We run bird control for landfill operators, and at one customer's site vultures gather over the tip.
We need an electric, radio-controlled, fixed-wing model aircraft that the birds take for an eagle, flown by one site pilot.

1. Look: a broad-winged eagle in outline and colour, from above and below.
2. Volume: 50 a year.
3. Power: our own packs, 11.1 V, 1.5 Ah, 97 × 34 × 21 mm, with an XT60 plug and a four-pole balance plug. 15 minutes of cruise per pack at 45 W. Packs are changed without tools and without taking the aircraft apart.
4. Pack weights vary by 15 g either way. The pilot must be able to restore the balance without new parts.
5. Flight: steady at 7 m/s, 1,000 m above sea level. Normal speed is up to 10 m/s.
6. Strength: 3 g in pull-outs and landings.
7. Ground: takes off from and lands on a graded earth track, with 40 mm stones passing under the propeller.
8. Size: span up to 1.3 m, length up to 1.1 m, flying mass up to 700 g.
9. Transport: the wing comes off and goes on by hand. A wing tip that catches the ground must not normally break the airframe.
10. Radio: 2.4 GHz, six channels, to suit our transmitters. If the signal is lost the motor stops, and the controls stay powered.
11. Environment: dry weather, dust, up to 35 °C.
12. Cost: about 200 US dollars each to make, without pack and transmitter, and no more than 1,500 dollars of tooling in all.

The maker will be a model and prototype shop with the usual lathes, mills, routers, laser, benders, vacuum forming, laminating, painting and several kinds of printing. It can also buy in mouldings, castings, extrusions, sheet-metal work and hobby electronics.

# The design

**Slow, light and eagle-shaped**

I start with speed and mass. I aim at 500 g. My sum of the pieces, with the dense foam I choose below, is nearer 570 g before the leads, so I take 600 g, or 5.9 N, for the loads. At 1,000 m the air weighs about 1.1 kg/m³. With 30 dm² of wing, 7 m/s needs a lift coefficient of 2 × 5.9 / (1.1 × 0.30 × 49) = 0.73, or 0.79 at 35 °C, where the air weighs 1.02 kg/m³. A thin sheet with 7% camber should give that with some in hand. Two panels about 282 mm deep, 488 mm long at the front and 600 mm at the back, give the area.

A full eagle body looks better close up, but it adds mass and drag and carries nothing. I put the likeness into the outline instead: raked tips, scalloped trailing edges, a pale wing and a dark tail. Feather artwork can be added to the flat sheets. Everything hangs on one bare boom.

A thick foam wing loses on mass. At a mean thickness of 20 mm, 0.30 m² in 30 kg/m³ foam weighs 180 g. A 2 mm sheet in 150 kg/m³ foam weighs 90 g, and it can be laser cut and rolled warm over one simple form. The sheet cannot carry the bending alone, so two 5 × 4 mm carbon tubes run under each panel, and two ribs a side hold the camber.

At 3 g the wing lifts the other 0.47 kg with 13.8 N, or 6.9 N a side, centred about 0.25 m out. That is 1.7 N·m in the middle. Two 6.35 × 0.6 mm aluminium joiners have 28.5 mm³ of section modulus between them, so they see about 61 MPa if they share it evenly. Where the joiners end, 45 mm out, the carbon tubes see 1.4 N·m over 14.5 mm³, or 97 MPa if the foam does nothing. The front joiner and tubes carry nearer two thirds of the load, so they see up to a third more, or 81 and 129 MPa. The joiner yields at about 240 MPa, and the tube is good for 600 MPa.

Ailerons would need servos and plugs in a wing that comes off by hand. With 8 degrees of dihedral the rudder banks the aircraft, so throttle, elevator and rudder are enough.

**A boom that everything slides onto**

A round boom would let each bracket twist, so I take 3/8 inch square tube in 6063-T6, 799 mm long with a 0.4 mm wall. It weighs 14.6 mm² × 799 mm × 2.7 g/cm³ = 31.5 g. A 1 mm wall would weigh 74 g. The worst bending I find is a 3 g landing, with motor, pack and tray hanging ahead of the gear: 1.1 N·m at a screw hole, where 35 mm³ is left, or 31 MPa, and up to 93 MPa at the hole's edge. 6063-T6 yields at about 170 MPa.

The brackets have 9.8 mm square bores and M2 screws through the boom. At the tail there is no sleeve to take the screws' pull. Posts on the skid plate therefore pass up through the stabiliser and the boom's lower wall, and bear on the inside of the upper wall.

**Holding a wing that must come off**

Bolts need tools, and they hold on when a tip strikes: 10 N at the tip is 5.8 N·m, over three times the flight load. I use two crossed rubber bands, hooked on knobs on two saddles. Each pulls about 10 N at each end, so the four hooks hold the wing down with 40 N against 13.8 N of lift. In a knock the wing shifts. Film caps keep the bands out of the foam's edges.

The saddles clamp by a pinch screw and can move 30 mm forward or 8 mm back. A pack 15 g light, 200 mm ahead of the balance point, moves that point back by 15 × 200 / 600 = 5 mm. The wing must follow by about 7 mm, since it takes its own weight and the saddles' along.

**Propeller, motor and track**

The propeller is 9 × 4.5 inch on a direct-drive outrunner of 920 rpm/V. A full pack gives 12.6 × 920 = 11,590 rpm unloaded, just under the propeller's rated 11,670. At 8,500 rpm it needs about 0.10 N·m. The motor gives 0.0104 N·m per ampere, so 10 A is enough, and 13 A gives 0.13 N·m for short bursts. A collar on the shaft passes the thrust, about 6 N by estimate, to the rear ball bearing. A geared motor with an 11 inch propeller would leave only 39 mm of ground clearance, and 22 mm in a 3 g landing.

The motor's screws must go in from behind, where the boom socket stands in their way. An aluminium cross plate takes them and carries the motor to four screws farther out. A collet grips the plain shaft. Peak torque needs 82 N at the shaft's surface, which takes about 160 N of pull on its 8 degree cone. An M5 nut at 0.4 N·m gives about 400 N.

The legs are one 2.5 mm spring wire. At 3 g each wheel takes 8.8 N, 104 mm out from the clamped part: 915 N·mm over 1.53 mm³, or 600 MPa, and about 730 MPa inside the bend. Full-hard 301 yields at about 965 MPa. A 2 mm wire would see 1,170 MPa, which is past that.

**Moving the tail from the middle**

Servos at the tail would upset the balance, so they sit under the wing and push 1.2 mm wires. At 10 m/s and full throw the elevator needs about 55 Pa × 0.037 m² × 0.6 × 27 mm = 0.033 N·m. A 9 g servo gives 0.09 N·m steadily at the hinge through its 11.5 mm arm and the 17 mm horn, and 0.27 N·m at stall. The wire carries about 2 N. Eyes on the rear saddle shorten its longest bay there to 172 mm, which buckles at about 6.5 N, or 4.7 N with the wing set fully forward. Behind the guide the rudder's wire runs free for 212 mm and buckles at about 4 N. That is enough for the air load, and a blocked rudder only bows it.

**Making fifty**

Twelve kinds of bracket and small fitting are sintered in PA12. One injection mould would use up the tooling money. Sintering also gives sleeves, eyes and nut traps in one piece, provided that bores stand upright in the build. Flat foam is laser cut, and wire and joiners are bent. Collars, collet, drive washer and nut are turned. Motor, servos, radio, controller, carbon tubes and fasteners are bought.

**Wires, assembly and service**

The pack sits on top, ahead of the wing, under one strap, with a wall in front for a nose-in. Its leads loop left to a keyed socket beside the boom. The 20 A controller hangs in the airflow. Its motor wires pass through an eye on the gear bracket and run below the pack. Servo leads go to the receiver behind the servos.

Brackets slide on from both ends, then the motor on its mount from the front, and all are screwed. Then come tail, wheels, servos, pushrods and electronics, then pack and wing, and the propeller last. The modelled order plugs the pack in before the propeller goes on. That must be reversed, or the motor could start in the fitter's hands. Each pushrod is locked by set screws with its surface at neutral.

**Check against the brief**

- Eagle look: to be tested on the birds.
- 50 a year: met, with no moulds.
- Packs: met; the tray fits, and the pack comes out with the wing on.
- 15 minutes at 45 W: uses 11.3 of 16.7 Wh; the 45 W is to be tested.
- Balance for 15 g either way: 8 mm of rearward travel against about 7 mm, but on estimated masses. The first aircraft must be weighed and balanced; if 8 mm is too little, the front saddle's sleeve must be shortened.
- 7 to 10 m/s: to be tested.
- 3 g: tubes and boom meet it by calculation, and so do the legs if both wheels land together. On one wheel they see 1,200 MPa and fail: the wire must be thicker, with bracket, wheels and collars to suit. I estimate that the wing sheet buckles near 6 g; the whole wing is to be tested.
- Take-off and landing on the track: to be tested.
- 40 mm stones: met by calculation with the boom level. The propeller has 64 mm under it, less about 6 mm as the legs bend under the weight. In a 3 g landing the legs give about 17 mm, which leaves 64 − 17 = 47 mm. With the wheels 18 mm higher, the shorter legs would give about 15 mm and leave only 46 − 15 = 31 mm. The tail skid reaches down to match, so the model stands 10 degrees nose up. The tyres touch the ground 83 mm ahead of the balance point and about 197 mm below it, or 23 degrees ahead, within the 16 to 25 usual against nosing over.
- Size: met, at about 1,170 mm span and 990 mm length.
- 700 g: met by estimate, at about 600 g.
- Wing off by hand: met. Tip strike: to be tested.
- Radio and lost signal: met by the chosen receiver and controller, once the failsafe is set to closed throttle; that the receiver binds to the operator's transmitters is to be tested.
- Dust and 35 °C: to be tested; motor and servos are not sealed.
- Cost: not costed; parts, labour and tooling must be priced against the 200 and 1,500 dollars before release. Sintering, stock tube, flat foam and hobby electronics serve it.

Two more weak spots stay open. Strength and balance depend on the 150 kg/m³ foam: a light grade moves the balance point farther forward than the saddles can follow, so each sheet must be weighed. There is no fuse, and the battery plug is the only isolator. The controller's red lead needs a fuse, unless the customer agrees to do without; I have still to ask.

design.py (build123d, millimetres) builds the pieces and their assembly, and ends with product, the parts list, where each made piece names the folder of its shop programs. Its other words: bodies: what moves as one, the first standing still; joins: how the copies of a body hold; joints: a tree, each at 0 in the pose drawn; flexible: thin and springy; loops: pins that close a linkage; rolls: how it runs on the floor; cables: drawn only; order: each copy with the way it comes from, and how far; show: about six seconds of the product at work; along: threaded on before the wire is fixed; flexes: a piece that bends as the hinge; bends: pressed aside as the other moves; in_place: wound, tied or threaded where it sits; yearly: how many are made in a year; spec: the ratings, loads, sizes and flows of such a product; drives: what moves each axis; balances: it walks, flies, swims or balances. Part 1 of 3:

FILE: design.py
"""Eagle bird-deterrent aircraft: a three-channel electric slow flyer on a square boom."""

import functools
import math

from build123d import *


# Aircraft frame: x along the right wing, y forward, z up from the boom's axis. A station is a distance aft of the spinner's tip.
GROUND_ANGLE = 10  # nose up, on wheels and skid

# Boom, and the sleeves that slide on it
BOOM = 9.525
BOOM_WALL = 0.4  # drawn tube
BOOM_FRONT, BOOM_END = 80, 879
SLEEVE, SLEEVE_BORE, SLEEVE_R, LEAD_IN = 12.6, 9.8, 1.2, 0.4
BOLT_HOLE, PILOT_HOLE, SCREW_HOLE = 2.2, 1.7, 2.4  # M2 clearance; pilot and clearance for ST2.2
NUT_FLATS, NUT_H, TRAP_FLATS, TRAP_D, TRAP_H = 4, 1.6, 4.1, 7.2, 2  # ISO 4032 M2 in a six-sided trap

# Wing: one sheet, flat at the back and rolled down at the front. Two carbon tubes a side carry the bending, and ribs hold the camber.
# Wing and tail are rigid closed-cell polystyrene sheet of 150 kg/m3, E 60 MPa or more; strength and balance rest on this grade
WING_T = 2
WING_STATION, WING_HEIGHT = 535, 21  # trailing edge at the root
DIHEDRAL, SWEEP, WING_SLOPE = 8, 2.4, 8.6  # the slope of the flat back gives 2 degrees of incidence
WING_FLAT, CAMBER_R, CAMBER_ANGLE, WING_NOSE = 155, 260, 25.5, 16  # 7% camber
TIP_FRONT, TIP_BACK, TIP_HOLLOW, TIP_FRONT_R, TIP_BACK_R = 488, 600, 5, 36, 18
TIP_TAPER = 6  # the trailing edge comes forward by this at the tip
SCALLOP_START, SCALLOP_PITCH, SCALLOP_DEPTH, SCALLOPS = 233, 66, 7, 4
ROD_D, ROD_BORE, ROD_INSET, ROD_START, FRONT_ROD, REAR_ROD = 5, 4, 8, 6, 460, 550  # edge rods under the wing
JOINER_D, JOINER_WALL, JOINER_LEG, JOINER_R = 6.35, 0.6, 45, 30
RIB_SPANS, RIB_ENDS, RIB_T, RIB_DEPTH, RIB_END_DEPTH = (230, 440), (37, 270), 3, 12, 4  # the ends are girths from the trailing edge
TAPE_T, ROD_TAPE_T, ROD_TAPE_W, SEAM_TAPE_W, HINGE_TAPE_W = 0.1, 0.05, 16, 25, 19
CAP_T, CAP_TOP, CAP_START, CAP_LENGTH = 0.3, 14, 14, 150
REAR_CAP_LENGTH = 50  # under the bands

# Saddles and bands. The saddles clamp on the boom, so that the wing can be set from 30 ahead of this place to 8 behind it; it balances here at 30% of the mean chord.
SADDLE_ARM_D, SADDLE_WEB, SADDLE_SLEEVE, SADDLE_MIDDLE = 9.2, 2.4, 18, {"front": 1.5, "rear": -4.5}  # the sleeve's middle, aft of the joiner
PINCH_Z, PINCH_SLIT, GROOVE_PLAY, LEDGE_W = -8.6, 1.2, 0.2, 6
FRONT_KNOB_X, REAR_KNOB_X, KNOB_D, KNOB_NECK, KNOB_HEAD_D, KNOB_HEAD_T, ARM_OVERHANG = 29, 36.5, 4, 3.4, 6.5, 1.5, 4.5
BAND_D = 1.5  # the bands are flat, 3.2 x 1.1, and pull about 10 N each at over three times their length; drawn round

# Tail
STAB_T, FIN_T, HINGE_GAP = 3, 4, 2  # the elevator is as thick as the stabiliser, the rudder as the fin
TAIL_SPAR, TAIL_SPAR_BORE, TAIL_SPAR_L, STAB_SPAR_STATION = 3, 2, 380, 804  # square carbon tubes under stabiliser and elevator
BEVEL_ANGLE, BEVEL_LAND = 30, 0.5  # on the leading edges of elevator and rudder
STAB_FRONT, ELEVATOR_HINGE, TAIL_END = 764, 881, 964
STAB_HALF, TAIL_HALF, STAB_R, ELEVATOR_R = 188, 248, 25, 14
TAIL_SCALLOP_PITCH, TAIL_SCALLOP_DEPTH, TAIL_SCALLOPS = 55.5, 6.5, 8
STAB_BOLTS, STAB_HOLE, SPACER_D = (788.5, 852), 6.4, 6
POST_D, POST_HOLE = 4.2, 4.5  # posts inside the boom carry the tail screws' load
FIN_FRONT, FIN_TOP_FRONT, FIN_TOP, FIN_R, RUDDER_HINGE = 760, 776, 160, 25, 890
BALANCE_LENGTH, BALANCE_HEIGHT = 28, 24  # the rudder's horn balance
RUDDER_FOOT = 6
RUDDER_CORNERS = ((56, FIN_TOP, 30), (97, 112, 40), (98, 38, 20))  # aft of the hinge, height, radius
RUDDER_ANGLE, RUDDER_THROW, ELEVATOR_THROW = 10, 30, 20

# Linkages
HORN_REACH, HORN_T, HORN_EYE_R, HORN_HOLE, RUDDER_HORN_Z = 17, 1.6, 2.6, 1.7, 20
HORN_BASE, HORN_BASE_AFT, HORN_PEGS, PEG_D, PEG_HOLE = (8, 16, 1.2), 19, 9, 2.6, 3
WIRE_D, WIRE_R, WIRE_SPARE, WIRE_LEVEL = 1.2, 6, 6, 10  # the plain ends stand out of their connectors, so that the neutral can be set 4 each way
CONNECTOR_D, CONNECTOR_H, CONNECTOR_EYE, CONNECTOR_HOLE, CONNECTOR_PLAY = 4, 5, 1.4, 1.3, 0.15  # screw-lock pushrod connector
CONNECTOR_PIN, CONNECTOR_PIN_L, RETAINER_D, RETAINER_T, RETAINER_GRIP = 1.5, 3.6, 3.6, 1.2, 0.06
ROD_Z, ROD_KINK, ELEVATOR_ROD_X = -4, 692, -25.5
GUIDE_FRONT, GUIDE_END, GUIDE_BOLTS = 648, 710, (658.5, 677)
GUIDE_EYES, GUIDE_ARM_D = (683.5, 678, 23.2), (4.4, 2.8)  # stations of an arm's root and eye, and the eye's x; the arm at root and tip
EYE_D, EYE_L, EYE_HOLE, EYE_FLARE = 5.2, 3.6, 2.4, 0.6  # flared, so that a rod's kink threads through
SADDLE_EYES, SKID_EYE_STATION = (516.5, 506, 21.1), 798  # further eyes keep the rods from buckling

# Servos: 9 g size, 23 x 12, lug holes 28 apart
SERVO_STATION, SERVO_X, SERVO_ARM = 416, 9, 11.5
SERVO_L, SERVO_W, SERVO_BELOW, SERVO_ABOVE, SERVO_COVER = 23, 12, 16, 7, 11
SERVO_LUGS, LUG_L, LUG_T, SPLINE_D, SPLINE_TOP = 28, 32.4, 2.5, 4.8, 14.2
ARM_HUB_D, ARM_BOTTOM, ARM_TOP, ARM_T, ARM_HOLE = 7, 11.4, 15.6, 1.6, 1.6
BRACKET_BOSS_D, BRACKET_BOSS_H, BRACKET_WEB, BRACKET_SLEEVE, BRACKET_BOLT = 4.6, 8, 2, 13, 10.5

# Motor: 28 x 29 outrunner, M3 holes 16 and 19 apart, 3.17 shaft
FIREWALL_STATION, DOWN_THRUST, RIGHT_THRUST = 72, 2, 2
FIREWALL, FIREWALL_T, FIREWALL_R, MOUNT_END, MOUNT_BOLT = 31, 5, 3.5, 102, 92
CROSS_T, CROSS_W, CROSS_HUB_D, CROSS_PCD, CROSS_BORE, M3_HOLE = 3.04, 7, 24, 34, 8.5, 3.3
MOTOR_HOLES = ((8, 45), (9.5, 135), (8, 225), (9.5, 315))  # radius, angle
MOTOR_D, MOTOR_L, MOTOR_BASE, SHAFT_D, SHAFT_OUT = 28, 29, 4.5, 3.17, 11
STATOR_D, STATOR_Z, STATOR_L, TEETH, POLES, AIR_GAP = 22, 9, 12, 12, 14, 0.3
TUBE_D, TUBE_TOP, BEARING_D, BEARING_W = 9.5, 23.5, 7.94, 3.57  # R2-5 bearings
BELL_Z, BELL_BORE, BELL_CAP = 6, 26, 24

# Collet adapter and propeller
COLLET_GAP, COLLET_D, COLLET_CONE, COLLET_L = 1.2, 7.4, 8.5, 26
COLLET_BORE, COLLET_DEPTH, COLLET_DRILL, COLLET_DRILLED = 3.15, 10.3, 3, 11  # reamed 1/8 inch undersize, so that the jaws grip
STUD_D, STUD_PITCH, STUD_THREAD, SLIT_W, SLIT_DEPTH = 5, 0.8, 9, 0.5, 13  # M5
DRIVER_Z, DRIVER_L, DRIVER_D, DRIVER_NECK_D, DRIVER_RIM, DRIVER_BORE = 2.5, 9, 12, 9.5, 3, 5.2
SPINNER_D, SPINNER_L, SPINNER_COLLAR, SPINNER_TIP_R, SPINNER_FLANK_R = 12, 19, 3, 1.5, 36
SPINNER_THREAD, SPINNER_DRILL, TOMMY_D, TOMMY_Z = 7.8, 9.2, 2, 12.8
PROP_PITCH, PROP_HUB_D, PROP_HUB_L, PROP_BORE, PROP_ANGLE = 114, 12, 8, 5.1, 10  # 9 x 4.5 inch
BLADE = ((4, 6.5, 4.5), (15, 8, 3.6), (26, 14, 2.6), (37, 22.5, 2), (48, 28, 1.7), (59, 30.5, 1.5), (70, 30.5, 1.3), (81, 29, 1.2), (92, 25, 1.1), (103, 19, 1), (110, 12.5, 0.9),
         (114.3, 4.5, 0.8))  # radius, chord, thickness
BLADE_ROOT_ANGLE, BLADE_CAMBER = 30, 0.04

# Battery
PACK_FRONT, PACK_L, PACK_W, PACK_H, PACK_R, WRAP_T = 105, 97, 34, 21, 3, 0.3
CELLS, CELL_L, END_PAD_T, TAB_BOARD_T, PACK_WINDOW = 3, 86, 1.5, 1, (27, 15)
PAD_T, DECK_Z, DECK_T, HEAD_WELL, TRAY_W, TRAY_END, TRAY_SLEEVE, TRAY_BOLTS = 2, 8.3, 1.3, 4.8, 34, 210, 14, (113, 194)
PACK_STOP_W, PACK_STOP_H, PACK_STOP_T = 26, 16, (2.6, 1.2)  # the wall ahead of the pack, and its thickness at foot and top
STRAP_STATION, STRAP_W, STRAP_T, STRAP_BULGE, PACK_TAPE_W = 151, 25, 2, 3, 7
BULLET_D, BULLET_L, BULLET_STATION, BULLETS = 4.4, 22, 200, ((8.5, 2.2), (12.32, 0), (8.5, -2.2))  # 3.5 bullets in their sleeves, nested against the tray
TIE_STATION, TIE_W, TIE_T, TIE_HEAD = 205.5, 2.5, 1, (4.6, 4.6, 3.6)

# Speed controller, its plugs and the receiver
ESC_STATION, ESC_W, ESC_L, ESC_H, ESC_R = 348, 25, 42, 8, 2  # 20 A size, over its sleeve
ESC_BOARD, ESC_BOARD_Z, ESC_CAPACITOR, ESC_PHASE_PITCH, ESC_WINDOW = (ESC_W - 2 * WRAP_T, ESC_L - 2 * WRAP_T, 1.2), 4, (6.3, 10), 6, (21, 6.6)
ESC_SLEEVE, ESC_SEAT_W = 14, 18
POWER_LEAD, PHASE_LEAD, SIGNAL_LEAD, LEAD_EYE = 2.6, 2, 1.3, (10.2, 7)  # 16, 18 and 26 AWG; the eye passes a bullet beside two wires
XT60_W, XT60_H, XT60_L, XT60_PINS, XT60_KEY, XT60_RIM = 8.2, 15.8, 16, 7.2, 2.6, 0.9  # XT60: the square side is plus, the chamfered side minus
XT60_X, XT60_STATION, XT60_LIP, XT60_BARB = -26, 320, 1, 0.6
BALANCE_PLUG, BALANCE_AT = (5.7, 7.5, 12.3), (-10.3, 294, 0)  # JST-XH, 4 poles
CLIP_WALL, CLIP_L, CLIP_PLAY, CLIP_BARB = 1.2, 3, 0.15, 0.3
RX_FRONT, RX_W, RX_L, RX_H, RX_WALL, RX_PAD_T = 446, 22, 35, 11, 0.9, 1
PIN_PITCH, PIN, PLUG_L, RX_PIN_ROW, RX_BOARD_Z = 2.54, 0.64, 14, 6, 3
PLUG_GRIP = 0.06  # by which a servo plug's contacts are tighter than their pins
RX_PLUGS = (-2, 0, 2)  # elevator, throttle, rudder

# Landing gear and skid
GEAR_STATION, GEAR_D, GEAR_R, GEAR_TOP, GEAR_KNEE, GEAR_U, GEAR_FOOT = 284, 2.5, 5, -11, -29, 8, 98
GEAR_RAKE = 14  # forward: with the boom level the tyres stand 23 degrees ahead of the balance point, and the propeller clears the ground by 64
GEAR_CHEEK, GEAR_SLOT, GEAR_BLOCK_Z, GEAR_SLEEVE, GEAR_BOLT = 2, 2.8, -25, 20, 12
TYRE_BORE, TYRE_CORD, TYRE_STRETCH, RIM_W, RIM_DEPTH, SPOKES, SPOKE = 64, 3, 0.6, 4.8, 1.6, 6, (1.6, 3.2)  # the tyre is stretched onto the rim, but drawn at its free size
HUB_D, HUB_L, HUB_BORE, WHEEL_X, END_PLAY = 6.5, 10, 2.8, 112, 0.3
COLLAR_D, COLLAR_L, COLLAR_BORE, COLLAR_CHAMFER, SET_SCREW_L = 7, 4.5, 2.6, 0.3, 3
SKID_D, SKID_R, SKID_FOOT = 1.5, 3, 12
SKID_PATH = ((812, -9.5), (812, -16), (830, -16), (858, -76))  # station, height; the last height also sets the wheels'
SKID_PLATE_W, SKID_PLATE_T, SKID_PLATE_END, TAIL_NUT_SEAT = 16, 1.4, 9, 0.6

UP = (Align.CENTER, Align.CENTER, Align.MIN)
DOWN = (Align.CENTER, Align.CENTER, Align.MAX)


def sin(degrees):
    return math.sin(math.radians(degrees))


def cos(degrees):
    return math.cos(math.radians(degrees))


def tan(degrees):
    return math.tan(math.radians(degrees))


def at(x, station, z):
    return Pos(x, -station, z)


def point(place, x=0, y=0, z=0):
    return (place * Pos(x, y, z)).position


# Places that follow from the sizes
WING_ARC = (CAMBER_R + WING_T / 2) * math.radians(CAMBER_ANGLE)
WING_GIRTH = WING_FLAT + WING_ARC + WING_NOSE
ROD_DROP = -ROD_D / 2
STAB_Z = -BOOM / 2 - STAB_T
FIN_FACE = BOOM / 2 + FIN_T
CONNECTOR_SEAT = HORN_T / 2 + CONNECTOR_PLAY  # from the middle of a horn or an arm to the connector's shoulder
WIRE_OFFSET = CONNECTOR_SEAT + CONNECTOR_EYE
ELEVATOR_HORN_X = ELEVATOR_ROD_X + WIRE_OFFSET
SERVO_Z = ROD_Z - WIRE_OFFSET - (ARM_TOP - ARM_T / 2)
SERVO_MIDDLE = SERVO_STATION - (SERVO_L - SERVO_W) / 2
RUDDER_ARM_ANGLE = math.degrees(math.asin(HORN_REACH * sin(RUDDER_ANGLE) / SERVO_ARM))
PACK_Z = DECK_Z + PAD_T
PACK_MIDDLE = PACK_FRONT + PACK_L / 2
GROUND_Z = SKID_D / 2 + SKID_PATH[-1][0] * sin(GROUND_ANGLE) - SKID_PATH[-1][1] * cos(GROUND_ANGLE)
AXLE_Z = (TYRE_BORE / 2 + TYRE_CORD - GROUND_Z + (GEAR_STATION - GEAR_RAKE) * sin(GROUND_ANGLE)) / cos(GROUND_ANGLE)
COLLAR_OFFSET = HUB_L / 2 + END_PLAY + COLLAR_L / 2
KEEPER_Z = GEAR_TOP - GEAR_D / 2 - 1.1

CRAFT = Pos(0, 0, GROUND_Z) * Rot(GROUND_ANGLE, 0, 0)
PANEL = {side: at(0, WING_STATION, WING_HEIGHT) * Rot(0, 0, -side * SWEEP) * Rot(0, -side * DIHEDRAL, 0) * Rot(WING_SLOPE, 0, 0) for side in (1, -1)}
THRUST = Rot(0, 0, -RIGHT_THRUST) * Rot(-90 - DOWN_THRUST, 0, 0)
FIREWALL_AT = at(0, FIREWALL_STATION, 0) * THRUST
MOTOR_AT = FIREWALL_AT * Pos(0, 0, CROSS_T)
COLLET_AT = MOTOR_AT * Pos(0, 0, MOTOR_L + COLLET_GAP) * Rot(0, 0, PROP_ANGLE)
PROP_AT = COLLET_AT * Pos(0, 0, DRIVER_Z + DRIVER_L)
ELEVATOR_AT = at(0, ELEVATOR_HINGE, STAB_Z)
UPRIGHT = Rot(0, -90, 0)  # lays a flat piece on its edge: its x points up, its z to the left
RUDDER_AT = at(FIN_FACE, RUDDER_HINGE, 0) * Rot(0, 0, RUDDER_ANGLE)
RUDDER_HORN_AT = RUDDER_AT * Pos(0, 0, RUDDER_HORN_Z) * Rot(0, 90, 0)
SERVO_AT = {side: at(side * SERVO_X, SERVO_STATION, SERVO_Z) for side in (1, -1)}
ARM_AT = {1: SERVO_AT[1] * Rot(0, 0, RUDDER_ARM_ANGLE), -1: SERVO_AT[-1] * Rot(0, 0, 180)}
ARM_PIN = {side: point(ARM_AT[side], SERVO_ARM, 0, ARM_TOP - ARM_T / 2) for side in (1, -1)}
ELEVATOR_HORN_AT = ELEVATOR_AT * Pos(ELEVATOR_HORN_X, 0, 0) * Rot(0, 180, 0)
HORN_PIN = {1: point(RUDDER_HORN_AT, z=HORN_REACH), -1: point(ELEVATOR_HORN_AT, z=HORN_REACH)}
ARM_PIN_WAY, HORN_PIN_WAY = Vector(0, 0, 1), {1: Vector(0, 0, 1), -1: Vector(-1, 0, 0)}  # the side that a connector stands on
ROD_FRONT = {side: pin + ARM_PIN_WAY * WIRE_OFFSET for side, pin in ARM_PIN.items()}
ROD_RUN = {side: pin + HORN_PIN_WAY[side] * WIRE_OFFSET - ROD_FRONT[side] for side, pin in HORN_PIN.items()}
PUSHROD_AT = {side: Pos(ROD_FRONT[side]) * Rot(0, 0, math.degrees(math.atan2(run.X, -run.Y))) for side, run in ROD_RUN.items()}
WHEEL_AT = {side: at(side * WHEEL_X, GEAR_STATION - GEAR_RAKE, AXLE_Z) * Rot(0, 90, 0) for side in (1, -1)}
ESC_AT = at(0, ESC_STATION, -SLEEVE / 2) * Rot(0, 180, 0)  # its cooling plate faces down, into the airflow
ESC_BOLT = (ESC_L + ESC_SLEEVE) / 2
XT60_AT = at(XT60_X, XT60_STATION, 0) * Rot(0, -90, 0)  # lying flat, plus outboard
RX_AT = at(0, RX_FRONT, -BOOM / 2 - RX_PAD_T) * Rot(0, 180, 0)
PACK_AT = at(0, PACK_MIDDLE, PACK_Z)


def section_at(girth, side=1):
    """The place on a panel's underside, so far round from the trailing edge: y along the sheet, z square to it."""
    turn = min(max(girth - WING_FLAT, 0), WING_ARC) / WING_ARC * CAMBER_ANGLE
    straight = min(girth - WING_FLAT, 0) + max(girth - WING_FLAT - WING_ARC, 0)
    return Pos(0, WING_FLAT, -CAMBER_R) * Rot(-turn, 0, 0) * Pos(0, straight, CAMBER_R)


def span_for(girth, lift, x=0):
    """How far out on the right panel the point of that section lies that is x from the middle."""
    a, b = (point(PANEL[1] * section_at(girth), u, 0, lift).X for u in (0, 1))
    return (x - a) / (b - a)


def wing_point(girth, lift, x):
    p = point(PANEL[1] * section_at(girth), span_for(girth, lift, abs(x)), 0, lift)
    return Vector(x, p.Y, p.Z)


ROD_GIRTH = {"front": WING_GIRTH - ROD_INSET, "rear": ROD_INSET}
ROD_ROOT = {end: wing_point(girth, ROD_DROP, 0) for end, girth in ROD_GIRTH.items()}
ROD_SKEW = {"front": 0, "rear": SWEEP}  # the rear rod runs square to the boom, and so ahead of the scallops
ROD_AT = {end: {side: PANEL[side] * section_at(girth) * Pos(side * span_for(girth, ROD_DROP), 0, ROD_DROP) * Rot(0, 0, side * ROD_SKEW[end]) for side in (1, -1)} for end, girth in ROD_GIRTH.items()}
SPAN_WAY = {end: point(ROD_AT[end][1], 1) - root for end, root in ROD_ROOT.items()}  # along the right rod
JOINER_ANGLE = math.degrees(math.acos(SPAN_WAY["front"].X))
JOINER_AT = [Pos(ROD_ROOT[end]) * Rot(math.degrees(math.atan2(-way.Y, way.Z)), 0, 0) for end, way in SPAN_WAY.items()]
SADDLE_STATION = {end: round(-root.Y) for end, root in ROD_ROOT.items()}
SADDLE_WAY = {"front": 1, "rear": -1}  # the way that its knobs point
KNOB_X = {"front": FRONT_KNOB_X, "rear": REAR_KNOB_X}
SERVO_BRACKET_AT = [at(0, SERVO_MIDDLE, 0) * Rot(0, 0, turn) * Pos(0, SERVO_LUGS / 2, 0) for turn in (0, 180)]
SLEEVE_BOLTS = (MOUNT_BOLT, *TRAY_BOLTS, GEAR_STATION + GEAR_BOLT, ESC_STATION - ESC_BOLT, *(SERVO_MIDDLE + way * (SERVO_LUGS / 2 + BRACKET_BOLT) for way in (-1, 1)), *GUIDE_BOLTS)
PINCH_AT = [at(0, station + SADDLE_MIDDLE[end], PINCH_Z) * Rot(0, -90, 0) for end, station in SADDLE_STATION.items()]  # heads to the left
BOOM_HOLES = (*SLEEVE_BOLTS, *STAB_BOLTS)


def on_rod(end, side, start, length):
    """The place of a piece that lies along an edge rod, from start over length, with its origin in its middle on the rod's axis."""
    return ROD_AT[end][side] * Pos(side * (start + length / 2), 0, 0)


def knob_seat(end, side):
    """Where a band lies on the axis of its knob: just outside the wing's edge."""
    x = side * KNOB_X[end]
    edge = wing_point(WING_GIRTH + CAP_T if end == "front" else 0, 0, x)
    return Vector(x, edge.Y + SADDLE_WAY[end] * (BAND_D / 2 + 0.1), wing_point(ROD_GIRTH[end], ROD_DROP, x).Z - SADDLE_ARM_D / 2)


# Shapes that several pieces share

def sleeve(y0, y1, bolts=()):
    """A square sleeve along y, with a boss for a nut under each bolt."""
    with BuildPart() as part:
        with BuildSketch(Plane.XZ.offset(-y1)):
            RectangleRounded(SLEEVE, SLEEVE, SLEEVE_R)
        extrude(amount=y1 - y0)
        for y in bolts:
            with Locations((0, y, -SLEEVE / 2)):
                Cylinder(TRAP_D / 2, TRAP_H, align=DOWN)
    return part.part


def boom_way(y0, y1, bolts=(), mouths=(1, -1)):
    """What a sleeve gives up: the bore with its lead-ins, the bolt holes and the nuts' traps."""
    with BuildPart() as part:
        with BuildSketch(Plane.XZ.offset(-y1)):
            Rectangle(SLEEVE_BORE, SLEEVE_BORE)
        extrude(amount=y1 - y0)
        for way in mouths:
            with BuildSketch(Plane((0, y1 if way > 0 else y0, 0), x_dir=(1, 0, 0), z_dir=(0, -way, 0))):
                Rectangle(SLEEVE_BORE + 2 * LEAD_IN, SLEEVE_BORE + 2 * LEAD_IN)
            extrude(amount=LEAD_IN, taper=45)
        for y in bolts:
            with Locations((0, y, 0)):
                Cylinder(BOLT_HOLE / 2, SLEEVE)
            with BuildSketch(Plane.XY.offset(-SLEEVE / 2)):
                with Locations((0, y)):
                    RegularPolygon(TRAP_FLATS / 2, 6, major_radius=False)
            extrude(amount=-TRAP_H)
    return part.part


def bar(a, b, d):
    """A round bar from a to b."""
    a, b = Vector(a), Vector(b)
    return Solid.make_cylinder(d / 2, (b - a).length, Plane(a, z_dir=b - a))


def bent(corners, radius, d, wall=0):
    """Wire or tube through corners, all bent to one radius."""
    corners = [Vector(c) for c in corners]
    with BuildPart() as part:
        with BuildLine() as path:
            start = corners[0]
            for a, b, c in zip(corners, corners[1:], corners[2:]):
                into, out = (b - a).normalized(), (c - b).normalized()
                setback = radius * tan(into.get_angle(out) / 2)
                Line(start, b - into * setback)
                start = b + out * setback
                TangentArc(b - into * setback, start, tangent=into)
            Line(start, corners[-1])
        with BuildSketch(Plane(corners[0], z_dir=corners[1] - corners[0])):
            Circle(d / 2)
            if wall:
                Circle(d / 2 - wall, mode=Mode.SUBTRACT)
        sweep(path=path.wire())
    return part.part


def flared_hole(centre, along, d, length, flare):
    """A hole with a 45 degree mouth at each end."""
    with BuildPart() as part:
        with BuildSketch(Plane.XZ):
            Polygon((0, 0), (d / 2, 0), (d / 2, length / 2 - flare), (d / 2 + flare, length / 2), (0, length / 2), align=None)
        revolve(axis=Axis.Z)
        mirror(about=Plane.XY)
    return Plane(Vector(centre), z_dir=along).location * part.part


def guide_arms(eyes, origin):
    """Two tapered arms with an eye for each pushrod, on a sleeve whose origin is at that station."""
    root, eye = Vector(SLEEVE / 2 - 1.5, origin - eyes[0], ROD_Z), Vector(eyes[2], origin - eyes[1], ROD_Z)
    along = Vector(0, EYE_L / 2, 0)
    with BuildPart() as part:
        add(Solid.make_cone(GUIDE_ARM_D[0] / 2, GUIDE_ARM_D[1] / 2, (eye - root).length - EYE_HOLE / 2, Plane(root, z_dir=eye - root)))
        add(bar(eye - along, eye + along, EYE_D))
        add(flared_hole(eye, along, EYE_HOLE, EYE_L, EYE_FLARE), mode=Mode.SUBTRACT)
        add(bar(eye - along, eye - along * 3, EYE_HOLE + 2 * EYE_FLARE), mode=Mode.SUBTRACT)
        mirror(about=Plane.YZ)
    return part.part


def round_corner(sketch, x, y):
    return sketch.vertices().sort_by_distance((x, y, 0))[0]


# Boom and its fittings

def make_boom():
    with BuildPart() as part:
        with BuildSketch(Plane.XZ):
            Rectangle(BOOM, BOOM)
            Rectangle(BOOM - 2 * BOOM_WALL, BOOM - 2 * BOOM_WALL, mode=Mode.SUBTRACT)
        extrude(amount=BOOM_END - BOOM_FRONT)
        with Locations(*[(0, BOOM_FRONT - station, 0) for station in BOOM_HOLES]):
            Cylinder(BOLT_HOLE / 2, BOOM, mode=Mode.SUBTRACT)
        with Locations(*[(0, BOOM_FRONT - station, 0) for station in STAB_BOLTS]):
            Cylinder(POST_HOLE / 2, BOOM, align=DOWN, mode=Mode.SUBTRACT)
    return part.part


def make_motor_mount():
    end, floor, bolt = (FIREWALL_STATION - station for station in (MOUNT_END, BOOM_FRONT, MOUNT_BOLT))
    face = Plane(THRUST)
    with BuildPart() as part:
        with BuildSketch(face):
            RectangleRounded(FIREWALL, FIREWALL, FIREWALL_R)
        extrude(amount=-FIREWALL_T)
        add(sleeve(end, -FIREWALL_T / 2, [bolt]))
        for plane in (Plane.XY, Plane((0, 0, 0), x_dir=(0, 0, 1), z_dir=(-1, 0, 0))):  # gussets
            with BuildSketch(plane):
                Polygon((-FIREWALL / 2 + 2, -FIREWALL_T / 2), (-SLEEVE / 2, bolt + TRAP_D / 2 + 1), (SLEEVE / 2, bolt + TRAP_D / 2 + 1), (FIREWALL / 2 - 2, -FIREWALL_T / 2), align=None)
            extrude(amount=0.8, both=True)
        add(boom_way(end, floor, [bolt], mouths=(-1,)), mode=Mode.SUBTRACT)
        with BuildSketch(face):  # room for the shaft's collar, open to the boom
            Circle(CROSS_BORE / 2)
        extrude(amount=floor - 1, mode=Mode.SUBTRACT)
        with BuildSketch(face):  # room for the heads of the motor's screws
            with Locations(*[(r * cos(a), r * sin(a)) for r, a in MOTOR_HOLES]):
                Circle(3.2)
        extrude(amount=-2, mode=Mode.SUBTRACT)
        with BuildSketch(face):
            with PolarLocations(CROSS_PCD / 2, 4, 45):
                Circle(M3_HOLE / 2)
        extrude(amount=-FIREWALL_T, mode=Mode.SUBTRACT)
    return part.part


def make_cross_plate():
    with BuildPart() as part:
        with BuildSketch():
            Circle(CROSS_HUB_D / 2 + 1.5)
            for angle in (45, 135):
                SlotCenterToCenter(CROSS_PCD, CROSS_W, rotation=angle)
            Circle(CROSS_BORE / 2, mode=Mode.SUBTRACT)
            with Locations(*[(r * cos(a), r * sin(a)) for r, a in MOTOR_HOLES]):
                Circle(M3_HOLE / 2, mode=Mode.SUBTRACT)
            with PolarLocations(CROSS_PCD / 2, 4, 45):  # M3
                Circle(1.5, mode=Mode.SUBTRACT)
        extrude(amount=CROSS_T)
    return part.part


def make_battery_tray():
    front, end, top = PACK_L / 2, PACK_MIDDLE - TRAY_END, PACK_Z + PACK_STOP_H
    foot, lip = (front + t for t in PACK_STOP_T)
    bolts = [PACK_MIDDLE - station for station in TRAY_BOLTS]
    with BuildPart() as part:
        for width, depth in ((TRAY_W, DECK_T), (SLEEVE - 2 * SLEEVE_R, DECK_Z - SLEEVE_BORE / 2)):  # deck, and the spine under it
            with BuildSketch(Plane.XY.offset(DECK_Z)):
                RectangleRounded(width, 2 * front, 3)
                with GridLocations(0, 19, 1, 3):
                    RectangleRounded(TRAY_W - 12, 14, 3, mode=Mode.SUBTRACT)
            extrude(amount=-depth)
        with BuildSketch(Plane.XZ.offset(-foot)) as stop:  # keeps the pack off the motor in a nose-in
            half = PACK_STOP_W / 2
            Polygon((-SLEEVE / 2 + 0.5, -2), (SLEEVE / 2 - 0.5, -2), (half, DECK_Z - DECK_T), (half, top), (-half, top), (-half, DECK_Z - DECK_T), align=None)
            fillet(stop.vertices().group_by(Axis.Y)[-1], 4)
        extrude(amount=foot - front)
        with BuildSketch(Plane.YZ):
            Polygon((foot, PACK_Z), (foot, top), (lip, top), align=None)
        extrude(amount=half, both=True, mode=Mode.SUBTRACT)
        add(sleeve(front - TRAY_SLEEVE, foot, bolts[:1]))
        add(sleeve(end, bolts[1] + TRAY_SLEEVE / 2 - 2, bolts[1:]))
        with Locations(*[(0, y, SLEEVE / 2) for y in bolts]):  # the screws' heads lie below the deck
            Cylinder(HEAD_WELL / 2, DECK_Z, align=UP, mode=Mode.SUBTRACT)
        add(boom_way(end, foot, bolts), mode=Mode.SUBTRACT)
    return part.part


def make_battery_pad():
    with BuildPart() as part:
        with BuildSketch():
            RectangleRounded(TRAY_W - 2, PACK_L - 2, 3)
        extrude(amount=PAD_T)
    return part.part


def saddle(end):
    """A slit sleeve with a pinch screw, a web and two grooved arms for a joiner, with a knob for a band at each end."""
    way, shift, along = SADDLE_WAY[end], Vector(0, SADDLE_STATION[end], 0), SPAN_WAY[end]
    root, reach, middle = ROD_ROOT[end] + shift, KNOB_X[end] + ARM_OVERHANG, -SADDLE_MIDDLE[end]
    y0, y1 = middle - SADDLE_SLEEVE / 2, middle + SADDLE_SLEEVE / 2
    tip, rod = root + along * reach, Pos(shift) * ROD_AT[end][1]
    with BuildPart() as half:
        add(bar(root - along * 2, tip, SADDLE_ARM_D))
        with BuildSketch(Plane(root, x_dir=(along.X, along.Y, 0), z_dir=(along.Y, -along.X, 0))):
            Polygon((-1, 0), (-1, 2 - root.Z), (SLEEVE / 2 - 0.5, 2 - root.Z), (reach - 1.5, tip.Z - root.Z - SADDLE_ARM_D / 2 - 1), (reach - 1.5, tip.Z - root.Z), align=None)
            if end == "front":  # lightening hole
                with Locations((SLEEVE / 2 + 2, -10)):
                    Circle(3.5, mode=Mode.SUBTRACT)
        extrude(amount=SADDLE_WEB / 2, both=True)
        seat = knob_seat(end, 1) + shift
        neck = seat + Vector(0, way * (KNOB_NECK - BAND_D / 2), 0)
        add(bar((seat.X, root.Y + seat.X * along.Y / along.X, seat.Z), neck, KNOB_D))
        add(bar(neck, neck + Vector(0, way * KNOB_HEAD_T, 0), KNOB_HEAD_D))
        with Locations(rod * Pos(0, 0, 0.5)):
            Box(4 * reach, SADDLE_ARM_D + 1, SADDLE_ARM_D, align=UP, mode=Mode.SUBTRACT)
        with BuildSketch(Plane(rod * Plane.YZ.offset(KNOB_X[end] / along.X).location)):  # a ledge bears the wing's edge under the band, and braces the knob
            lip, edge = JOINER_D / 2 + 2 * GROOVE_PLAY, ROD_INSET - 0.5
            corners = ((0, 0.5 - SADDLE_ARM_D / 2), (edge, 0.5 - SADDLE_ARM_D / 2), (edge, -ROD_DROP), (lip + 2, -ROD_DROP), (lip, 0))
            Polygon(*[(way * y, z) for y, z in corners[::way]], align=None)
        extrude(amount=LEDGE_W / 2, both=True)
        lift = Vector(0, 0, GROOVE_PLAY / 2)
        add(bar(root - along * 5 + lift, tip + along + lift, JOINER_D + GROOVE_PLAY), mode=Mode.SUBTRACT)
        split(bisect_by=Plane.YZ)
    with BuildPart() as part:
        add(half.part)
        mirror(about=Plane.YZ)
        add(sleeve(y0, y1))
        if end == "rear":
            add(guide_arms(SADDLE_EYES, SADDLE_STATION[end]))
        with BuildSketch(Plane.YZ):  # ears
            with Locations((middle, PINCH_Z)):
                Circle(TRAP_D / 2)
                Rectangle(TRAP_D, -PINCH_Z - SLEEVE_BORE / 2, align=(Align.CENTER, Align.MIN))
        extrude(amount=SLEEVE / 2, both=True)
        with BuildSketch(Plane.YZ.offset(SLEEVE / 2)):  # the nut's trap
            with Locations((middle, PINCH_Z)):
                Circle(TRAP_D / 2)
                RegularPolygon(TRAP_FLATS / 2, 6, major_radius=False, rotation=90, mode=Mode.SUBTRACT)
        extrude(amount=TRAP_H)
        add(bar((-SLEEVE, middle, PINCH_Z), (SLEEVE, middle, PINCH_Z), BOLT_HOLE), mode=Mode.SUBTRACT)
        add(boom_way(y0, y1), mode=Mode.SUBTRACT)
        with Locations((0, middle, 0)):
            Box(PINCH_SLIT, SADDLE_SLEEVE, 2 * SLEEVE, align=DOWN, mode=Mode.SUBTRACT)
    return part.part


def make_front_saddle():
    return saddle("front")


def make_rear_saddle():
    return saddle("rear")


def make_pushrod_guide():
    length, bolts = GUIDE_END - GUIDE_FRONT, [GUIDE_FRONT - station for station in GUIDE_BOLTS]
    with BuildPart() as part:
        add(sleeve(-length, 0, bolts))
        add(guide_arms(GUIDE_EYES, GUIDE_FRONT))
        add(boom_way(-length, 0, bolts), mode=Mode.SUBTRACT)
    return part.part


def make_servo_bracket():
    """Its origin is on the boom's axis, over the lug holes."""
    back = (LUG_L - SERVO_LUGS) / 2 + 0.6
    with BuildPart() as part:
        add(sleeve(back, back + BRACKET_SLEEVE, [BRACKET_BOLT]))
        with BuildSketch(Plane.XZ.offset(-back)):
            Polygon((-SLEEVE / 2 + 0.5, -SLEEVE_BORE / 2), (-SERVO_X - 2, SERVO_Z), (-SERVO_X - 2, SERVO_Z - BRACKET_BOSS_H), (SERVO_X + 2, SERVO_Z - BRACKET_BOSS_H),
                    (SERVO_X + 2, SERVO_Z), (SLEEVE / 2 - 0.5, -SLEEVE_BORE / 2), align=None)
            with Locations((0, SERVO_Z - 1)):
                Circle(4.5, mode=Mode.SUBTRACT)
        extrude(amount=-BRACKET_WEB)
        with BuildSketch(Plane.XY.offset(SERVO_Z)):
            with GridLocations(2 * SERVO_X, 0, 2, 1):
                Circle(BRACKET_BOSS_D / 2)
                Rectangle(4, back + 1, align=(Align.CENTER, Align.MIN))
                Circle(PILOT_HOLE / 2, mode=Mode.SUBTRACT)
        extrude(amount=-BRACKET_BOSS_H)
        add(boom_way(back, back + BRACKET_SLEEVE, [BRACKET_BOLT]), mode=Mode.SUBTRACT)
    return part.part


def xt60_outline(grow=0):
    """The XT60's section, in x and z: the two corners on the minus side are cut to key it."""
    w, h = XT60_W / 2 + grow, XT60_H / 2 + grow
    with BuildSketch() as sketch:
        Polygon((-w, h), (-w, XT60_KEY - h), (XT60_KEY - w, -h), (w - XT60_KEY, -h), (w, XT60_KEY - h), (w, h), align=None)
    return sketch.sketch


def socket_holder():
    """A keyed pocket round the XT60 socket, which snaps in from its square side. Lips at both ends bear on its rim and take the plug's push and pull."""
    w, h, back = XT60_W / 2 + CLIP_PLAY, XT60_H / 2 + CLIP_PLAY, -XT60_L - CLIP_PLAY
    barb, window, mouth = XT60_W / 2 - XT60_BARB, CLIP_PLAY - XT60_RIM, h + 2.2
    with BuildPart() as part:
        with BuildSketch(Plane.XZ.offset(-XT60_LIP)):
            add(xt60_outline(CLIP_PLAY + CLIP_WALL))
            Rectangle(2 * (w + CLIP_WALL), mouth, align=(Align.CENTER, Align.MIN))
            add(xt60_outline(window), mode=Mode.SUBTRACT)
            Polygon((barb, 0), (barb, h + 0.8), (w + 0.2, mouth), (-w - 0.2, mouth), (-barb, h + 0.8), (-barb, 0), align=None, mode=Mode.SUBTRACT)
        extrude(amount=2 * XT60_LIP - back)
        with BuildSketch(Plane.XZ):
            add(xt60_outline(CLIP_PLAY))
        extrude(amount=-back, mode=Mode.SUBTRACT)
    return part.part


def balance_clip():
    """Two jaws, open toward -x, that park the balance plug. Their barbs slope both ways, and let it go at about 4 N."""
    w, length, h = BALANCE_PLUG
    back, jaw, mouth, end = w / 2 + CLIP_PLAY, h / 2 + CLIP_PLAY, -w / 2, length / 2 + CLIP_PLAY
    with BuildPart() as part:
        with BuildSketch(Plane.XZ):
            Polygon((back, 0), (back + CLIP_WALL, 0), (back + CLIP_WALL, jaw + CLIP_WALL), (mouth - 2.6, jaw + CLIP_WALL), (mouth - 2.6, jaw + 0.2), (mouth - 0.9, h / 2 - CLIP_BARB),
                    (mouth - 0.5, h / 2 - CLIP_BARB), (mouth + CLIP_PLAY, jaw), (back, jaw), align=None)
            mirror(about=Plane.XZ)
        extrude(amount=CLIP_L / 2, both=True)
        with Locations((back + CLIP_WALL, 0, 0)), GridLocations(0, 2 * end + CLIP_WALL, 1, 2):  # a rib at each end of the plug
            Box(2 * CLIP_WALL, CLIP_WALL, h / 2, align=(Align.MAX, Align.CENTER, Align.CENTER))
    return part.part


def make_controller_tray():
    front, back = ESC_L / 2 + ESC_SLEEVE, ESC_L / 2
    socket_y, socket_x = ESC_STATION - XT60_STATION, XT60_X + XT60_H / 2 + CLIP_PLAY + CLIP_WALL / 2
    with BuildPart() as part:
        add(sleeve(back, front, [ESC_BOLT]))
        with BuildSketch(Plane.XY.offset(-SLEEVE / 2)):  # the controller's seat, under the boom
            with Locations((0, 1.5)):
                RectangleRounded(ESC_SEAT_W, ESC_L + 3, 3)
            with GridLocations(0, ESC_L / 2, 1, 2):
                RectangleRounded(ESC_SEAT_W - 7, ESC_L / 2 - 7, 2, mode=Mode.SUBTRACT)
        extrude(amount=(SLEEVE - SLEEVE_BORE) / 2)
        with Locations(at(0, ESC_STATION, 0).inverse() * XT60_AT):
            add(socket_holder())
        with BuildSketch():  # arm to the socket's holder
            Polygon((0.5 - SLEEVE / 2, back), (0.5 - SLEEVE / 2, front - 2), (socket_x, socket_y), (socket_x, socket_y - XT60_L + 4), align=None)
        extrude(amount=CLIP_WALL, both=True)
        add(boom_way(back, front, [ESC_BOLT]), mode=Mode.SUBTRACT)
    return part.part


def make_receiver_pad():
    with BuildPart() as part:
        with BuildSketch():
            RectangleRounded(BOOM, RX_L - 3, 1)
        extrude(amount=RX_PAD_T)
    return part.part


# Wing

def camber_line(lift, start, end):
    """The wing's section at lift above its underside, in the panel's y and z."""
    p = lambda girth: point(section_at(girth), z=lift)
    arc_end = WING_FLAT + WING_ARC
    with BuildLine() as line:
        Line(p(start), p(WING_FLAT))
        ThreePointArc(p(WING_FLAT), p(WING_FLAT + WING_ARC / 2), p(arc_end))
        Line(p(arc_end), p(end))
    return line.wire()


@functools.cache
def wing_plan():
    """The right panel's outline, square to its flat back. The root is curved, so that the two upper faces meet in the middle."""
    root = lambda girth: (span_for(girth, WING_T), point(section_at(girth), z=WING_T / 2).Y)
    back = lambda x: (x, TIP_TAPER * x / TIP_BACK)
    front = (TIP_FRONT, root(WING_GIRTH)[1])
    cusps = [back(SCALLOP_START + k * SCALLOP_PITCH) for k in range(SCALLOPS + 1)]
    with BuildSketch() as sketch:
        with BuildLine():
            Line(root(0), cusps[0])
            for a, b in zip(cusps, cusps[1:]):
                SagittaArc(a, b, SCALLOP_DEPTH)
            Line(cusps[-1], back(TIP_BACK))
            SagittaArc(back(TIP_BACK), front, TIP_HOLLOW)
            Polyline(front, root(WING_GIRTH), root(WING_FLAT + WING_ARC))
            ThreePointArc(root(WING_FLAT + WING_ARC), root(WING_FLAT + WING_ARC / 2), root(WING_FLAT))
            Line(root(WING_FLAT), root(0))
        make_face()
        fillet(round_corner(sketch, *front), TIP_FRONT_R)
        fillet(round_corner(sketch, *back(TIP_BACK)), TIP_BACK_R)
    return sketch.sketch


@functools.cache
def make_right_wing_panel():
    sheet = [Face.extrude(edge.moved(Pos(-50, 0, 0)), (TIP_BACK + 100, 0, 0)) for edge in camber_line(WING_T / 2, -5, WING_GIRTH + 5).edges()]
    outline = extrude(wing_plan(), 100, both=True)
    middle = Shell([face for strip in sheet for face in (strip & outline).faces()])
    with BuildPart() as part:
        add(Solid.thicken(middle, WING_T / 2))
        add(Solid.thicken(middle, -WING_T / 2))
    return part.part


def make_left_wing_panel():
    right = make_right_wing_panel()
    with BuildPart() as part:
        mirror(right, Plane.YZ)
    return part.part


def make_wing_rib():
    """x and y are the panel's y and z."""
    flat = lambda girth, lift=0: tuple(point(section_at(girth), z=lift))[1:]
    back, front = RIB_ENDS
    with BuildPart() as part:
        with BuildSketch():
            with BuildLine():
                Polyline(flat(back, -RIB_END_DEPTH), flat(back), flat(WING_FLAT))
                ThreePointArc(flat(WING_FLAT), flat((WING_FLAT + front) / 2), flat(front))
                Line(flat(front), flat(front, -RIB_END_DEPTH))
                ThreePointArc(flat(front, -RIB_END_DEPTH), flat(WING_FLAT, -RIB_DEPTH), flat(back, -RIB_END_DEPTH))
            make_face()
        extrude(amount=RIB_T, dir=(0, 0, 1))
    return part.part


def edge_rod(length):
    with BuildPart() as part:
        with BuildSketch(Plane.YZ):
            Circle(ROD_D / 2)
            Circle(ROD_BORE / 2, mode=Mode.SUBTRACT)
        extrude(amount=length / 2, both=True)
    return part.part


def make_leading_edge_rod():
    return edge_rod(FRONT_ROD)


def make_trailing_edge_rod():
    return edge_rod(REAR_ROD)


JOINER_PATH = [(side * JOINER_LEG * cos(JOINER_ANGLE), 0, abs(side) * JOINER_LEG * sin(JOINER_ANGLE)) for side in (-1, 0, 1)]


def make_dihedral_joiner():
    return bent(JOINER_PATH, JOINER_R, JOINER_D, JOINER_WALL)


ROD_TAPE_START = JOINER_LEG + 3


def rod_tape(rod):
    """Tape that lies round an edge rod and on the wing beside it."""
    r, top, half = ROD_D / 2, -ROD_DROP, ROD_TAPE_W / 2
    with BuildPart() as part:
        with BuildSketch(Plane.YZ):
            for grow, mode in ((ROD_TAPE_T, Mode.ADD), (0, Mode.SUBTRACT)):
                Circle(r + grow, mode=mode)
                Rectangle(2 * (r + grow), top, align=(Align.CENTER, Align.MIN), mode=mode)
                if grow:
                    with Locations((0, top)):
                        Rectangle(2 * half, ROD_TAPE_T, align=(Align.CENTER, Align.MAX))
                    with Locations((0, top)):
                        Rectangle(2 * half, 1, align=(Align.CENTER, Align.MIN), mode=Mode.SUBTRACT)
        extrude(amount=(rod + ROD_START - ROD_TAPE_START) / 2, both=True)
    return part.part


def make_leading_edge_tape():
    return rod_tape(FRONT_ROD)


def make_trailing_edge_tape():
    return rod_tape(REAR_ROD)


def make_seam_tape():
    """Its origin is at the root of the trailing edge."""
    lower, upper = (camber_line(WING_T + lift, 0.5, WING_GIRTH - 0.5) for lift in (0, TAPE_T))
    ends = [Edge.make_line(lower @ t, upper @ t) for t in (0, 1)]
    strip = extrude(Face(Wire([*lower.edges(), *upper.edges(), *ends])), 3 * SEAM_TAPE_W, dir=(1, 0, 0), both=True)
    with BuildPart() as part:
        add(at(0, WING_STATION, WING_HEIGHT).inverse() * PANEL[1] * strip)
        Box(SEAM_TAPE_W / 2, 3 * WING_GIRTH, WING_GIRTH, align=(Align.MIN, Align.CENTER, Align.CENTER), mode=Mode.INTERSECT)
        mirror(about=Plane.YZ)
    return part.part


def edge_cap(length):
    """Its origin is on the upper corner of the wing's edge."""
    with BuildPart() as part:
        with BuildSketch(Plane.YZ) as sketch:
            Polygon((-CAP_TOP, 0), (0, 0), (0, -WING_T), (CAP_T, -WING_T), (CAP_T, CAP_T), (-CAP_TOP, CAP_T), align=None)
            fillet(round_corner(sketch.sketch_local, CAP_T, CAP_T), 2 * CAP_T)
            fillet(round_corner(sketch.sketch_local, 0, 0), CAP_T)
        extrude(amount=length / 2, both=True)
    return part.part


def make_leading_edge_cap():
    return edge_cap(CAP_LENGTH)


def make_trailing_edge_cap():
    return edge_cap(REAR_CAP_LENGTH)


def wing_band(side, over):
    """A stretched loop from the front knob on that side to the rear knob on the other. over: how far it rises where it crosses its mate."""
    front, rear = knob_seat("front", side), knob_seat("rear", -side)
    hook, crossing = (KNOB_D + BAND_D) / 2, REAR_KNOB_X / (REAR_KNOB_X + FRONT_KNOB_X)
    shares = (0, 0.01, *(k / 16 for k in range(1, 16)), 0.99, 1)
    with BuildPart() as part:
        for way in (1, -1):  # the two strands
            top, hooks = [], []
            for t in shares:
                lift = WING_T + (TAPE_T if 0.05 < t < 0.95 else CAP_T) + BAND_D / 2 + over * cos(90 * min(abs(t - crossing) / 0.3, 1)) ** 2
                top.append(wing_point(0.6 + t * (WING_GIRTH - 1.2), lift, rear.X + way * hook + t * (front.X - rear.X)))
            for seat, edge, drop in ((rear, top[0], BAND_D), (front, top[-1], BAND_D + 0.5)):
                turn = [seat + Vector(way * hook * sin(a), 0, -hook * cos(a)) for a in (0, 30, 60, 90)]
                shoulder = Vector(turn[-1].X, seat.Y, edge.Z - drop)
                hooks.append([*turn, (turn[-1] + shoulder) / 2, shoulder, Edge.make_tangent_arc(shoulder, (0, 0, 1), edge) @ 0.5])
            path, rings, outward = [*hooks[0], *top, *hooks[1][::-1]], [], Vector(0, -1, 0)
            ways = [(b - a).normalized() for a, b in zip(path, path[1:])]
            for spot, along in zip(path, [Vector(way, 0, 0), *((a + b).normalized() for a, b in zip(ways, ways[1:])), Vector(-way, 0, 0)]):
                outward = (outward - along * outward.dot(along)).normalized() if 0 < len(rings) < len(ways) else Vector(0, 1 if rings else -1, 0)
                rings.append(Face(Wire.make_circle(BAND_D / 2, Plane(spot, x_dir=outward, z_dir=along))))
            loft(rings, ruled=True)
    return part.part


def make_lower_wing_band():
    return wing_band(1, 0)


def make_upper_wing_band():
    return wing_band(-1, BAND_D)


# Tail. Each surface lies on z = 0, its taped face down, with its hinge line along x.

def tail_half_width(station):
    return STAB_HALF + (TAIL_HALF - STAB_HALF) * (station - STAB_FRONT) / (TAIL_END - STAB_FRONT)


def bevel(x0, x1, thickness):
    """What is cut off the leading edge of a control surface."""
    rise = thickness - BEVEL_LAND
    with BuildPart() as part:
        with BuildSketch(Plane.YZ.offset(x0)):
            Polygon((-HINGE_GAP / 2, BEVEL_LAND), (-HINGE_GAP / 2, thickness), (-HINGE_GAP / 2 - rise * tan(BEVEL_ANGLE), thickness), align=None)
        extrude(amount=x1 - x0, dir=(1, 0, 0))
    return part.part


def peg_holes(x):
    return [(x, -HORN_BASE_AFT + way * HORN_PEGS / 2) for way in (1, -1)]

def make_stabiliser():
    chord, back = ELEVATOR_HINGE - STAB_FRONT, tail_half_width(ELEVATOR_HINGE - HINGE_GAP / 2)
    with BuildPart() as part:
        with BuildSketch() as sketch:
            Polygon((-back, HINGE_GAP / 2), (back, HINGE_GAP / 2), (STAB_HALF, chord), (-STAB_HALF, chord), align=None)
            fillet(sketch.vertices().group_by(Axis.Y)[-1], STAB_R)
            with Locations(*[(0, ELEVATOR_HINGE - station) for station in STAB_BOLTS]):
                Circle(STAB_HOLE / 2, mode=Mode.SUBTRACT)
        extrude(amount=STAB_T)
    return part.part


def make_elevator():
    back, front = ELEVATOR_HINGE - TAIL_END, tail_half_width(ELEVATOR_HINGE + HINGE_GAP / 2)
    cusps = [((k - TAIL_SCALLOPS / 2) * TAIL_SCALLOP_PITCH, back) for k in range(TAIL_SCALLOPS + 1)]
    with BuildPart() as part:
        with BuildSketch() as sketch:
            with BuildLine():
                Polyline(cusps[-1], (TAIL_HALF, back), (front, -HINGE_GAP / 2), (-front, -HINGE_GAP / 2), (-TAIL_HALF, back), cusps[0])
                for a, b in zip(cusps, cusps[1:]):
                    SagittaArc(a, b, TAIL_SCALLOP_DEPTH)
            make_face()
            fillet([round_corner(sketch, side * TAIL_HALF, back) for side in (1, -1)], ELEVATOR_R)
            with Locations(*peg_holes(ELEVATOR_HORN_X)):
                Circle(PEG_HOLE / 2, mode=Mode.SUBTRACT)
        extrude(amount=STAB_T)
        add(bevel(-TAIL_HALF, TAIL_HALF, STAB_T), mode=Mode.SUBTRACT)
    return part.part


def make_tail_spar():
    """Its origin is in the middle of its glued face."""
    with BuildPart() as part:
        with BuildSketch(Plane.YZ):
            with Locations((0, -TAIL_SPAR / 2)):
                Rectangle(TAIL_SPAR, TAIL_SPAR)
                Circle(TAIL_SPAR_BORE / 2, mode=Mode.SUBTRACT)
        extrude(amount=TAIL_SPAR_L / 2, both=True)
    return part.part


BALANCE_FOOT = FIN_TOP - BALANCE_HEIGHT


def make_fin():
    """x is its height above the boom's axis."""
    notch, foot, ahead = BALANCE_FOOT - HINGE_GAP, -BOOM / 2, lambda station: RUDDER_HINGE - station
    with BuildPart() as part:
        with BuildSketch() as sketch:
            Polygon((foot, ahead(FIN_FRONT)), (foot, ahead(BOOM_END)), (RUDDER_FOOT, HINGE_GAP / 2), (notch, HINGE_GAP / 2), (notch, BALANCE_LENGTH + HINGE_GAP),
                    (FIN_TOP, BALANCE_LENGTH + HINGE_GAP), (FIN_TOP, ahead(FIN_TOP_FRONT)), align=None)
            fillet(round_corner(sketch, FIN_TOP, ahead(FIN_TOP_FRONT)), FIN_R)
            fillet(round_corner(sketch, notch, BALANCE_LENGTH + HINGE_GAP), HINGE_GAP)
        extrude(amount=FIN_T)
    return part.part


BEVEL_END, BEVEL_Y = BALANCE_FOOT - 2, BEVEL_LAND * tan(BEVEL_ANGLE) - HINGE_GAP / 2  # where the bevel's slope meets the taped face


def make_rudder():
    with BuildPart() as part:
        with BuildSketch() as sketch:
            Polygon((RUDDER_FOOT, -HINGE_GAP / 2), *[(z, -aft) for aft, z, _ in RUDDER_CORNERS[::-1]], (FIN_TOP, BALANCE_LENGTH), (BALANCE_FOOT, BALANCE_LENGTH), (BALANCE_FOOT, -HINGE_GAP / 2), align=None)
            for aft, z, radius in RUDDER_CORNERS:
                fillet(round_corner(sketch, z, -aft), radius)
            with Locations(*peg_holes(RUDDER_HORN_Z)):
                Circle(PEG_HOLE / 2, mode=Mode.SUBTRACT)
        extrude(amount=FIN_T)
        add(bevel(0, BEVEL_END, FIN_T), mode=Mode.SUBTRACT)
        with Locations((BEVEL_END, BEVEL_Y, 0)):  # the bevel runs out short of the balance
            Cone(0, FIN_T * tan(BEVEL_ANGLE), FIN_T, align=UP, mode=Mode.SUBTRACT)
    return part.part


def hinge_tape(x0, x1, angle):
    """Tape across a hinge's gap; the moving half is turned by angle toward the taped side."""
    half, knee = HINGE_TAPE_W / 2, TAPE_T * tan(angle / 2)
    far = (-half * cos(angle), -half * sin(angle))
    with BuildPart() as part:
        with BuildSketch(Plane.YZ.offset(x0)):
            Polygon((half, 0), (0, 0), far, (far[0] + TAPE_T * sin(angle), far[1] - TAPE_T * cos(angle)), (knee, -TAPE_T), (half, -TAPE_T), align=None)
        extrude(amount=x1 - x0, dir=(1, 0, 0))
    return part.part


def make_elevator_hinge_tape():
    half = tail_half_width(ELEVATOR_HINGE - HINGE_TAPE_W / 2)
    return hinge_tape(-half, half, 0)


def make_rudder_hinge_tape():
    return hinge_tape(RUDDER_FOOT + 4, BALANCE_FOOT - HINGE_GAP, RUDDER_ANGLE)


def make_control_horn():
    """Its origin is on the hinge line, on the face that it stands on."""
    w, length, t = HORN_BASE
    with BuildPart() as part:
        with BuildSketch():
            with Locations((0, -HORN_BASE_AFT)):
                RectangleRounded(w, length, 2)
        extrude(amount=t)
        with BuildSketch(Plane.YZ):
            Polygon((-HORN_BASE_AFT - length / 2 + 1, t), (-HORN_BASE_AFT + length / 2 - 1, t), (HORN_EYE_R * cos(45), HORN_REACH - HORN_EYE_R * sin(45)),
                    (-HORN_EYE_R * cos(55), HORN_REACH + HORN_EYE_R * sin(55)), align=None)
            with Locations((0, HORN_REACH)):
                Circle(HORN_EYE_R)
        extrude(amount=HORN_T / 2, both=True)
        add(flared_hole((0, 0, HORN_REACH), (1, 0, 0), HORN_HOLE, HORN_T, LEAD_IN / 2), mode=Mode.SUBTRACT)
        with Locations(*peg_holes(0)):
            Cylinder(PEG_D / 2, FIN_T + t, align=DOWN)
    return part.part


def make_horn_backplate():
    w, length, t = HORN_BASE
    with BuildPart() as part:
        with BuildSketch():
            RectangleRounded(w, length, 2)
            with GridLocations(0, HORN_PEGS, 1, 2):
                Circle(PEG_HOLE / 2, mode=Mode.SUBTRACT)
        extrude(amount=t)
    return part.part


def pushrod_path(side):
    """From the connector on the servo's arm, along the boom through the guide, to the connector on the horn. Both ends are plain."""
    run = ROD_RUN[side]
    start, kink, end = Vector(0, WIRE_SPARE, 0), Vector(0, -ROD_KINK - ROD_FRONT[side].Y, 0), Vector(0, -math.hypot(run.X, run.Y), run.Z)
    if side > 0:  # the wire comes level to the rudder's horn
        return [start, kink, end + Vector(0, WIRE_LEVEL, 0), end - Vector(0, WIRE_SPARE, 0)]
    return [start, kink, end + (end - kink).normalized() * WIRE_SPARE]


def connector_places(side):
    """At the servo's arm and at the horn: z along the pin, x along the wire."""
    path = [point(PUSHROD_AT[side], *corner) for corner in pushrod_path(side)]
    ends = ((ARM_PIN[side], ARM_PIN_WAY, path[1] - path[0]), (HORN_PIN[side], HORN_PIN_WAY[side], path[-1] - path[-2]))
    return [Plane(pin + way * CONNECTOR_SEAT, x_dir=wire - way * wire.dot(way), z_dir=way).location for pin, way, wire in ends]


def make_rudder_pushrod():
    return bent(pushrod_path(1), WIRE_R, WIRE_D)


def make_elevator_pushrod():
    return bent(pushrod_path(-1), WIRE_R, WIRE_D)


# Landing gear

GEAR_HALF = ((WHEEL_X + COLLAR_OFFSET + COLLAR_L / 2 + 1, GEAR_RAKE, AXLE_Z), (GEAR_FOOT, GEAR_RAKE, AXLE_Z), (GEAR_U, 0, GEAR_KNEE), (GEAR_U, 0, GEAR_TOP))
GEAR_PATH = [(-x, y, z) for x, y, z in GEAR_HALF] + [*GEAR_HALF[::-1]]
SKID_WIRE = [(0, SKID_PATH[0][0] - s, z) for s, z in (*SKID_PATH, (SKID_PATH[-1][0] + SKID_FOOT * cos(GROUND_ANGLE), SKID_PATH[-1][1] + SKID_FOOT * sin(GROUND_ANGLE)))]


def make_gear_legs():
    return bent(GEAR_PATH, GEAR_R, GEAR_D)
